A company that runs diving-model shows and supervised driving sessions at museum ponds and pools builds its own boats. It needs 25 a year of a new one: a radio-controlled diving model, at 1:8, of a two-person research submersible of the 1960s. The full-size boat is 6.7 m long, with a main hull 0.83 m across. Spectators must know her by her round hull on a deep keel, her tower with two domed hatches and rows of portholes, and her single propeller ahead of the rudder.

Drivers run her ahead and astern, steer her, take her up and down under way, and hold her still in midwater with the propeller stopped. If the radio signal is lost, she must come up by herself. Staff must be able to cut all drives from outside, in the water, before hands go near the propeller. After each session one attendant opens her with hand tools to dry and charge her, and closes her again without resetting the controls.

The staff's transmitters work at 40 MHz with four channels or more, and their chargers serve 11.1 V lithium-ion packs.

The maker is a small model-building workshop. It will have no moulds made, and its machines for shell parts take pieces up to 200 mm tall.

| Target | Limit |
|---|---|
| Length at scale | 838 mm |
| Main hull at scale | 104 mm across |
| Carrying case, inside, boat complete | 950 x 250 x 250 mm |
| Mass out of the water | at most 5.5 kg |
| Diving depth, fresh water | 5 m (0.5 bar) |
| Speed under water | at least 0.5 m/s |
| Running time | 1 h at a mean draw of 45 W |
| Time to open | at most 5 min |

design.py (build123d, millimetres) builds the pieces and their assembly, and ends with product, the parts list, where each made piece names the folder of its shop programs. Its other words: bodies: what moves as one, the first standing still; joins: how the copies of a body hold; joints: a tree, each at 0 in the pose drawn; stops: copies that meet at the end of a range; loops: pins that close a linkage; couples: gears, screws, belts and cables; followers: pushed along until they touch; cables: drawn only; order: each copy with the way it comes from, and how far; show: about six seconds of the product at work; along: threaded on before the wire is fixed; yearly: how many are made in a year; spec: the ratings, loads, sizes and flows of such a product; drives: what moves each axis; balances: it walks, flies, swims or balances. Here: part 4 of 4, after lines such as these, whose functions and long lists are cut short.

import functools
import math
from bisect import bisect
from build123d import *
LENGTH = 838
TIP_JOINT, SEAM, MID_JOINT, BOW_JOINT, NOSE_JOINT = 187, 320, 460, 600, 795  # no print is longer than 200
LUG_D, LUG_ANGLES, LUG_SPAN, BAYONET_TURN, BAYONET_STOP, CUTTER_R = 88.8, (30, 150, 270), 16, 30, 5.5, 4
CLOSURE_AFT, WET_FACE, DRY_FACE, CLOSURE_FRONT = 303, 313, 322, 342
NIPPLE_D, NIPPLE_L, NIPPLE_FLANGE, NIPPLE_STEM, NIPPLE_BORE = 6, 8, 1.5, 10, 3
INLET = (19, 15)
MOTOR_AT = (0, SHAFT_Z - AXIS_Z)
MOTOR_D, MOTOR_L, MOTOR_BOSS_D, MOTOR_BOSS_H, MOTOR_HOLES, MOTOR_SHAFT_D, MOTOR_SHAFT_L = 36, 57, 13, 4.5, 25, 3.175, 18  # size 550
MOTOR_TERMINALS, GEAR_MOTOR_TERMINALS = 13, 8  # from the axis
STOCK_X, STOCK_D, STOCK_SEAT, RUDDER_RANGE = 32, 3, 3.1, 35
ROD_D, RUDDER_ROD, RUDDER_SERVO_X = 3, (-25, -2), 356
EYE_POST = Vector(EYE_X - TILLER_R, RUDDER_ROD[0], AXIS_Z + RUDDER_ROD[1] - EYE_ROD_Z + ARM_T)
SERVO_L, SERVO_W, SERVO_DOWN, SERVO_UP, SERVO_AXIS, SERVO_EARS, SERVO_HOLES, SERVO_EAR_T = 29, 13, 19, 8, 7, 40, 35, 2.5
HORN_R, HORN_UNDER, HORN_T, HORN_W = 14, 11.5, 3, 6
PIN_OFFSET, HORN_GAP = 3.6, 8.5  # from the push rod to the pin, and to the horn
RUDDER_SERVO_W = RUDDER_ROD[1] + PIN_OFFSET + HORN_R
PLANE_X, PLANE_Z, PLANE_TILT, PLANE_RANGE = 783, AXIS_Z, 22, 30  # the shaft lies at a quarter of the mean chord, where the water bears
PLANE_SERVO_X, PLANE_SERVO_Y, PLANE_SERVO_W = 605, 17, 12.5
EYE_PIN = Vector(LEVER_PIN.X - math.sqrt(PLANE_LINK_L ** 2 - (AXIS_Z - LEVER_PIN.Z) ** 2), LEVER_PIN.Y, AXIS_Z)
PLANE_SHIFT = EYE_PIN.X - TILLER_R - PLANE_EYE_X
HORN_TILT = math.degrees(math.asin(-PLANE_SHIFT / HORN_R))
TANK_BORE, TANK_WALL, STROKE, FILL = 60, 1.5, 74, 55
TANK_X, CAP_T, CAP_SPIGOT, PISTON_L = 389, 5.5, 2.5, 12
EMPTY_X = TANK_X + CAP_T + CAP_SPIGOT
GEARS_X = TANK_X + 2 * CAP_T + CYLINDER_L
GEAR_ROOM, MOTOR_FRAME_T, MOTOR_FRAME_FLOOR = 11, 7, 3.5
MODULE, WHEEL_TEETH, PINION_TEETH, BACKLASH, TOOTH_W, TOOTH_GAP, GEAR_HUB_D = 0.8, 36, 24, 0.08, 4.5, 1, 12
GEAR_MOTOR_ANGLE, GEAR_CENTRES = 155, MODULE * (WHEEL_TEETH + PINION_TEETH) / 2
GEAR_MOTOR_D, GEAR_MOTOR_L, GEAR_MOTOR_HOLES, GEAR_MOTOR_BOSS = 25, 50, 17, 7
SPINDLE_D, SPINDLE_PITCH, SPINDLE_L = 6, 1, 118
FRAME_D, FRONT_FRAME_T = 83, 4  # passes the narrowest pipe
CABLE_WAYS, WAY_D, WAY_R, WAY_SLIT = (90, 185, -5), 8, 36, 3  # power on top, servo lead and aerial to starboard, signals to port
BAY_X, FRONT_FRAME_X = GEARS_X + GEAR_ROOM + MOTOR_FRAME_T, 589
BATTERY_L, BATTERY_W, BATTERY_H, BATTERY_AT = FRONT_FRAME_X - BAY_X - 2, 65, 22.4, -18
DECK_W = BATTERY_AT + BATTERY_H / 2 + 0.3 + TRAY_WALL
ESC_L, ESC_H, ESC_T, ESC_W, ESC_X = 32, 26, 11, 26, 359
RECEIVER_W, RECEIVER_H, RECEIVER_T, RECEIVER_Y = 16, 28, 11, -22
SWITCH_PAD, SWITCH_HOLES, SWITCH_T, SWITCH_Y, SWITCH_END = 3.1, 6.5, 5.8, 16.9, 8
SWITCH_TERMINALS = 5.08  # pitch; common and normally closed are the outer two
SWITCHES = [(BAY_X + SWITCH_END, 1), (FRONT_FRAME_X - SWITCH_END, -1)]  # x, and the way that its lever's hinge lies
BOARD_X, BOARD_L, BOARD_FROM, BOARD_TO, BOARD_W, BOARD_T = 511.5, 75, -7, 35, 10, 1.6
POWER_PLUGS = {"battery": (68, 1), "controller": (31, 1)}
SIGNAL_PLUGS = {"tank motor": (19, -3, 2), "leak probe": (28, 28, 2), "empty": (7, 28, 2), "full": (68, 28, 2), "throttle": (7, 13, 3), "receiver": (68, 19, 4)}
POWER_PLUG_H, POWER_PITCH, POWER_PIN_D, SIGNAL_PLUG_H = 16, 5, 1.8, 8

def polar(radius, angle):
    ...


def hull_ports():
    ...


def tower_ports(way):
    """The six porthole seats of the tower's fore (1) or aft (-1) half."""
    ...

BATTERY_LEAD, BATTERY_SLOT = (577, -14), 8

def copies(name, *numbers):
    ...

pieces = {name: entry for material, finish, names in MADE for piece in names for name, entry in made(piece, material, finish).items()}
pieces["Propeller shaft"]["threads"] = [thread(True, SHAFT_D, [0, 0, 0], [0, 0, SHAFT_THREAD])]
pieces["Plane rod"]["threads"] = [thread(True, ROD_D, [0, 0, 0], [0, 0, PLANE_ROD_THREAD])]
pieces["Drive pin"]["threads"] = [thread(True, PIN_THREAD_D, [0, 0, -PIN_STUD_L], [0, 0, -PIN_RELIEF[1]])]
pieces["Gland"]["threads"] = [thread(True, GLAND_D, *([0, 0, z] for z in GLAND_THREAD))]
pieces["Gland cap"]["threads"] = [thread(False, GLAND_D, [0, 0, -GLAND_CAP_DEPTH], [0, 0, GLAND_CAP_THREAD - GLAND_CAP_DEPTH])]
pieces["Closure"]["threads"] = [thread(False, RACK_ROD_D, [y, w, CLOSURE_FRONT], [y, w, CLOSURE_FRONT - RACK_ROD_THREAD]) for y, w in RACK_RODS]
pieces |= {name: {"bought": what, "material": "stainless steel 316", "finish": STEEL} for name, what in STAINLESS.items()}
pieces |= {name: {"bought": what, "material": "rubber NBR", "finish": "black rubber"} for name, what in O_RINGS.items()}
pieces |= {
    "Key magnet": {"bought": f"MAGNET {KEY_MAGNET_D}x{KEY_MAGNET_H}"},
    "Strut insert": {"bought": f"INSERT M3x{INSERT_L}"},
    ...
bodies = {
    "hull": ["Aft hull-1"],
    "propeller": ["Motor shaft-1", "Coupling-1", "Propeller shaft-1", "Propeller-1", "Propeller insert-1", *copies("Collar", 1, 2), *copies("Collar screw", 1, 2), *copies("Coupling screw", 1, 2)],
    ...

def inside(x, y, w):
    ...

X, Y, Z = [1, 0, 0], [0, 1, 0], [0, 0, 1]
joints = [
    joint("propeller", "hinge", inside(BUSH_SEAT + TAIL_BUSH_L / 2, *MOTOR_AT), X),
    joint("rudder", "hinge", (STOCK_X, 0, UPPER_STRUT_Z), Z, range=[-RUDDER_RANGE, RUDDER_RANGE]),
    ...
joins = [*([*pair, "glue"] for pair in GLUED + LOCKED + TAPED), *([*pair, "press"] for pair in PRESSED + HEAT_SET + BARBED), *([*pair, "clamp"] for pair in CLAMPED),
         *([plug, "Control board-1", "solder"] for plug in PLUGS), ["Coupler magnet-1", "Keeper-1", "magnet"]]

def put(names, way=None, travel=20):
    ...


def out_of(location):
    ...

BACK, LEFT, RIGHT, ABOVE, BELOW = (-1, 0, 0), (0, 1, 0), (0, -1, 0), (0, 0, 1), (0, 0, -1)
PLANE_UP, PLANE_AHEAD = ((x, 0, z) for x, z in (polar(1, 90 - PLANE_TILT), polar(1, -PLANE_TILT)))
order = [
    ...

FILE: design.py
    put("Plane lever-1", X, 35), put("Plane shaft-1", RIGHT, 110), put("Hub screw-2", PLANE_AHEAD, 25), put("Clevis pin-2", RIGHT, 10), put("Clevis clip-2", BELOW, 8),
    put("Nose-1", X), put("Keel insert-1", BELOW, 30), put("@forward keel", BELOW, 75), put(copies("Tongue screw", 1, 2), BELOW), put("Keel screw-1", BELOW, 35),
    put("Starboard plane-1", RIGHT, 30), put("Port plane-1", LEFT, 30),
    put(copies("Plane insert", 1, 2), PLANE_UP), put(copies("Plane screw", 1, 2), PLANE_UP),
    put("Aft tower-1", ABOVE), put("Fore tower-1", ABOVE, 60), put(copies("Hatch dome", 1, 2), ABOVE),
    *(put(f"Porthole-{n + 1}", out_of(seat), 10) for n, seat in enumerate(tower_ports(-1) + tower_ports(1) + hull_ports())),
    # The keeper meets the magnet as the rack goes home; the key goes in last, with the hands clear of the propeller
    {**put("@stern", BACK, 310), "turn": {"at": inside(SEAM, 0, 0), "axis": X, "angle": -BAYONET_TURN}}, put("Hull screw-3", ABOVE), put("@key", LEFT),
]


def lead(d, colour, *points):
    """A cable through points (x, y, w, direction) in the tube."""
    return {"d": d, "finish": f"{colour} rubber", "through": [["hull", inside(x, y, w), list(way)] for x, y, w, way in points]}


def ribbon(d, colours, across, *points):
    """Cores side by side, along one way."""
    step = Vector(across).normalized() * d * 1.3
    shifts = [step * (k - (len(colours) - 1) / 2) for k in range(len(colours))]
    return [lead(d, colour, *[(x + s.X, y + s.Y, w + s.Z, way) for x, y, w, way in points]) for colour, s in zip(colours, shifts)]


def plug_top(name, offset=0):
    (x, y), height = (POWER_PLUGS[name], POWER_PLUG_H) if name in POWER_PLUGS else (SIGNAL_PLUGS[name][:2], SIGNAL_PLUG_H)
    return BOARD_X + x + offset, y, BOARD_W + BOARD_T + height


def over_edge(name, offset=0):
    """Up past the board's port edge, and down into a plug."""
    x, y, w = plug_top(name, offset)
    return [(x, BOARD_TO + 1.2, BOARD_W - 2, ABOVE), (x, BOARD_TO + 1.2, w - 1, ABOVE), (x, y + 4, w + 3.6, RIGHT), (x, y, w, BELOW)]


ESC_FRONT, MOTOR_BACK, GEAR_MOTOR_BACK = ESC_X + ESC_L / 2, DRY_FACE + MOTOR_L, GEARS_X + GEAR_ROOM + MOTOR_FRAME_FLOOR + GEAR_MOTOR_L
RECEIVER_FRONT, SWITCH_W = FRONT_FRAME_X + FRONT_FRAME_T + RECEIVER_T, DECK_W + SWITCH_PAD + SWITCH_T / 2
STARBOARD_WAY, PORT_WAY = (polar(WAY_R, angle) for angle in CABLE_WAYS[1:])
POLES, SERVO_CORES = (("red", -1), ("black", 1)), ("brown", "red", "orange")
# Rails:
#   11.1 V, 15 A: battery, XT30 plug J1, fuse F1, switch transistors Q1 and Q2. The reed switch SW1, normally open, turns them on only while the key is in.
#     The key is main switch and stop: pulled, it cuts every drive and the 5 V rail until it is put back. The pack is charged at its XT30 plug when she is opened to dry.
#   5 V, 2 A: step-down converter U1 on the board, for its controller U3, the receiver and both servos.
# Loads and sensors:
#   Motor (3 A, 12 A stalled): speed controller (20 A), fed from J2 by 1.5 mm2 leads; its throttle signal comes from U3 on J7.
#     Shunt R4 and amplifier U4 give U3 its current. Over 4.5 A in the motor for a second, U3 shuts the throttle until the stick is centred.
#   Gear motor (1.1 A, limited to 2 A): bridge U2, by J3. The limit switches, on J5 and J6, lie in series with it by their normally closed contacts, and break its current; diodes D2 and D3 let it run back.
#   Leak probe: input of U3, by J4.
#   Servos (0.8 A each, with their own potentiometers): receiver's channels 1 and 2. Receiver: 5 V, throttle and tank channels by J8.
#   On lost signal, water or a low battery, U3 stops the propeller and empties the tank. Its firmware is left out
cables = [
    *(lead(2.4, colour, (plug_top("battery", 2.5 * side)[0], BATTERY_LEAD[1], BATTERY_AT + BATTERY_H / 2, ABOVE), (plug_top("battery", 2.5 * side)[0], BATTERY_LEAD[1], 27.6, ABOVE),
           (plug_top("battery", 2.5 * side)[0], -6.5, 35.1, LEFT), (*plug_top("battery", 2.5 * side), BELOW)) for colour, side in POLES),
    *(lead(2.4, colour, (*plug_top("controller", -2.5 * side), ABOVE), (BOARD_X + 19 - 2.5 * side, 1.3 * side - 1, 36.2, BACK), (BAY_X, 1.3 * side, WAY_R - 1, BACK),
           (TANK_X, 1.3 * side, WAY_R - 1, BACK), (ESC_FRONT, 1.3 * side - 2, 34, BACK)) for colour, side in POLES),
    *(lead(2.4, colour, (ESC_FRONT, 4 - 4 * side, 30, X), (MOTOR_BACK + 4, 4 - 4 * side, 22, BELOW), (MOTOR_BACK + 4, -side * MOTOR_TERMINALS, MOTOR_AT[1] + 2, BELOW)) for colour, side in POLES),
    *ribbon(0.9, SERVO_CORES, (1, 1, 0), (*plug_top("throttle"), ABOVE), (BOARD_X + 7.5, 6, 33, (0, -0.6, 0.8)), (BAY_X + 1, 0.8, WAY_R + 1.9, BACK), (TANK_X - 1, 0.8, WAY_R + 1.9, BACK), (ESC_FRONT - 1, 5, 35, BACK)),
    *(lead(1.2, colour, (GEAR_MOTOR_BACK + 3, *polar(GEAR_CENTRES + side * GEAR_MOTOR_TERMINALS, GEAR_MOTOR_ANGLE), X), (GEAR_MOTOR_BACK + 11, -17 - 5 * side, 18, ABOVE),
           (GEAR_MOTOR_BACK, -11 - side, 25, BACK), (plug_top("tank motor", side)[0] + 10, -8 - side, 26, BACK), (*plug_top("tank motor", side), BELOW)) for colour, side in POLES),
    *(lead(1.2, colour, (x + side * SWITCH_TERMINALS, SWITCH_Y + 5, SWITCH_W, LEFT), (plug_top(name, side)[0], BOARD_TO - 5, SWITCH_W, LEFT), *over_edge(name, side))
      for name, (x, _) in zip(("empty", "full"), SWITCHES) for colour, side in (("blue", -1), ("black", 1))),
    *ribbon(0.9, ("green", "black"), (1, 0, 1), (TANK_X - 2, 3, -34, BACK), (TANK_X - 7, 9, -27, (0, 0.7, 0.7)), (TANK_X - 7, 30, -10, (0, 0.7, 0.7)), (TANK_X, *PORT_WAY, X), (BAY_X + 18, *PORT_WAY, X), *over_edge("leak probe")),
    *ribbon(0.9, SERVO_CORES, (0.4, 0.6, 1), (RUDDER_SERVO_X + SERVO_L - SERVO_AXIS, -6, RUDDER_SERVO_W, X), (TANK_X - 6, -8, 9, (0, -0.5, -0.85)), (TANK_X - 7, -28, 0, RIGHT), (TANK_X, *STARBOARD_WAY, X),
         (RECEIVER_FRONT + 1, *STARBOARD_WAY, X), (RECEIVER_FRONT + 8, RECEIVER_Y - 7, -3, LEFT), (RECEIVER_FRONT, RECEIVER_Y, -3, BACK)),
    *ribbon(0.9, SERVO_CORES, (1, -0.6, -0.3), (PLANE_SERVO_X + 2, PLANE_SERVO_Y + 13, PLANE_SERVO_W + SERVO_AXIS, ABOVE), (RECEIVER_FRONT + 8, 20, 29, RIGHT),
            (RECEIVER_FRONT + 9, -12, 22, (0, -0.7, -0.7)), (RECEIVER_FRONT + 7, RECEIVER_Y, 9, BELOW), (RECEIVER_FRONT, RECEIVER_Y, 3, BACK)),
    *ribbon(0.9, ("red", "black", "white", "yellow"), (0.3, 1, 0), (RECEIVER_FRONT - 5, RECEIVER_Y + 4, RECEIVER_H / 2, ABOVE), (RECEIVER_FRONT - 2, -7, 29, (0, 0.7, 0.7)), (FRONT_FRAME_X + 6, 0, WAY_R, BACK),
            (FRONT_FRAME_X - 1, 0, WAY_R, BACK), (FRONT_FRAME_X - 7, 9, 30, (-0.2, 0.7, -0.6)), (*plug_top("receiver"), BELOW)),
    # The aerial is longer than the rack: it runs aft and back, and its end is taped to the receiver
    lead(0.8, "white", (RECEIVER_FRONT - 2, RECEIVER_Y - RECEIVER_W / 2, 4, RIGHT), (FRONT_FRAME_X + 6, STARBOARD_WAY[0], -0.4, BACK),
         (TANK_X + 20, STARBOARD_WAY[0], -0.4, BACK), (TANK_X + 20, STARBOARD_WAY[0], -5.9, X), (FRONT_FRAME_X + 6, STARBOARD_WAY[0], -5.9, X),
         (RECEIVER_FRONT - 2, RECEIVER_Y - RECEIVER_W / 2, -10, LEFT)),
]

product = {
    "name": "1:8 radio-controlled submarine",
    "yearly": 25,
    "pieces": pieces,
    "bodies": bodies,
    "joins": joins,
    "joints": joints,
    "stops": [{"joint": "tank", "at": -FILL, "between": ["Piston-1", "Tank cap-1"]}, {"joint": "tank", "at": STROKE - FILL, "between": ["Piston-1", "Drive cap-1"]}],
    "loops": [
        {"between": ["rudder link", "rudder rod"], "at": list(EYE_POST), "axis": Z},
        {"between": ["rudder rod", "rudder servo"], "type": "slot", "along": Z, "at": inside(RUDDER_SERVO_X, RUDDER_ROD[0], RUDDER_ROD[1] + PIN_OFFSET), "axis": Y},
        {"between": ["plane link", "plane rod"], "at": list(EYE_PIN), "axis": Y},
        {"between": ["plane rod", "plane servo"], "type": "slot", "along": Z, "at": inside(PLANE_SERVO_X + PLANE_SHIFT, 0, PLANE_SERVO_W - polar(HORN_R, HORN_TILT)[0]), "axis": Y},
    ],
    "couples": [
        {"follows": "tank wheel", "drive": "tank", "ratio": -360 / SPINDLE_PITCH, "between": ["Tank wheel-1", "Spindle-1"]},
        {"follows": "tank pinion", "drive": "tank wheel", "ratio": -WHEEL_TEETH / PINION_TEETH, "between": ["Tank pinion-1", "Tank wheel-1"]},
    ],
    "followers": [{"joint": name, "between": [f"Switch lever-{n + 1}", "Crosshead-1"], "toward": -1} for n, name in enumerate(("empty switch", "full switch"))],
    "drives": [
        {"joint": "propeller", "by": ["Motor-1", "Motor shaft-1"], "rated": 0.04, "peak": 0.17, "speed": 32000},
        {"joint": "rudder", "by": ["Servo-1", "Servo horn-1"], "rated": 0.09, "peak": 0.26, "speed": 350},
        {"joint": "planes", "by": ["Servo-2", "Servo horn-2"], "rated": 0.1, "peak": 0.3, "speed": 300},
        {"joint": "tank", "by": ["Gear motor-1", "Gear motor shaft-1"], "rated": 200, "peak": 360, "speed": 4.7},
    ],
    "balances": True,
    "cables": cables,
    "order": order,
    "show": [
        {"move": {"propeller": 1080, "tank": STROKE - FILL - 1.5, "planes": PLANE_RANGE - PLANE_TILT}, "seconds": 1.5},
        {"move": {"propeller": 2160, "rudder": RUDDER_RANGE, "planes": -PLANE_TILT}, "seconds": 1.5},
        {"move": {"propeller": 3240, "rudder": -RUDDER_RANGE, "tank": -20}, "seconds": 1.5},
        {"move": {"propeller": 4320, "rudder": 0, "planes": -PLANE_RANGE - PLANE_TILT, "tank": 1.5 - FILL}, "seconds": 1.5},
    ],
    "spec": {
        "size": [LENGTH, None, None], "grams": 4800, "volts": 11.1, "watts": 45, "run_hours": 1,
        "flows": [{"of": "water", "bar": 0.5, "in": inside(WET_FACE + 2, *INLET), "out": inside(EMPTY_X + 5, *INLET), "bore": NIPPLE_BORE - 0.2}],
        "loads": [{"in": "Tank cylinder-1", "bar": 0.5}, {"joint": "tank", "newtons": 140}],  # 5 m of water
    },
}
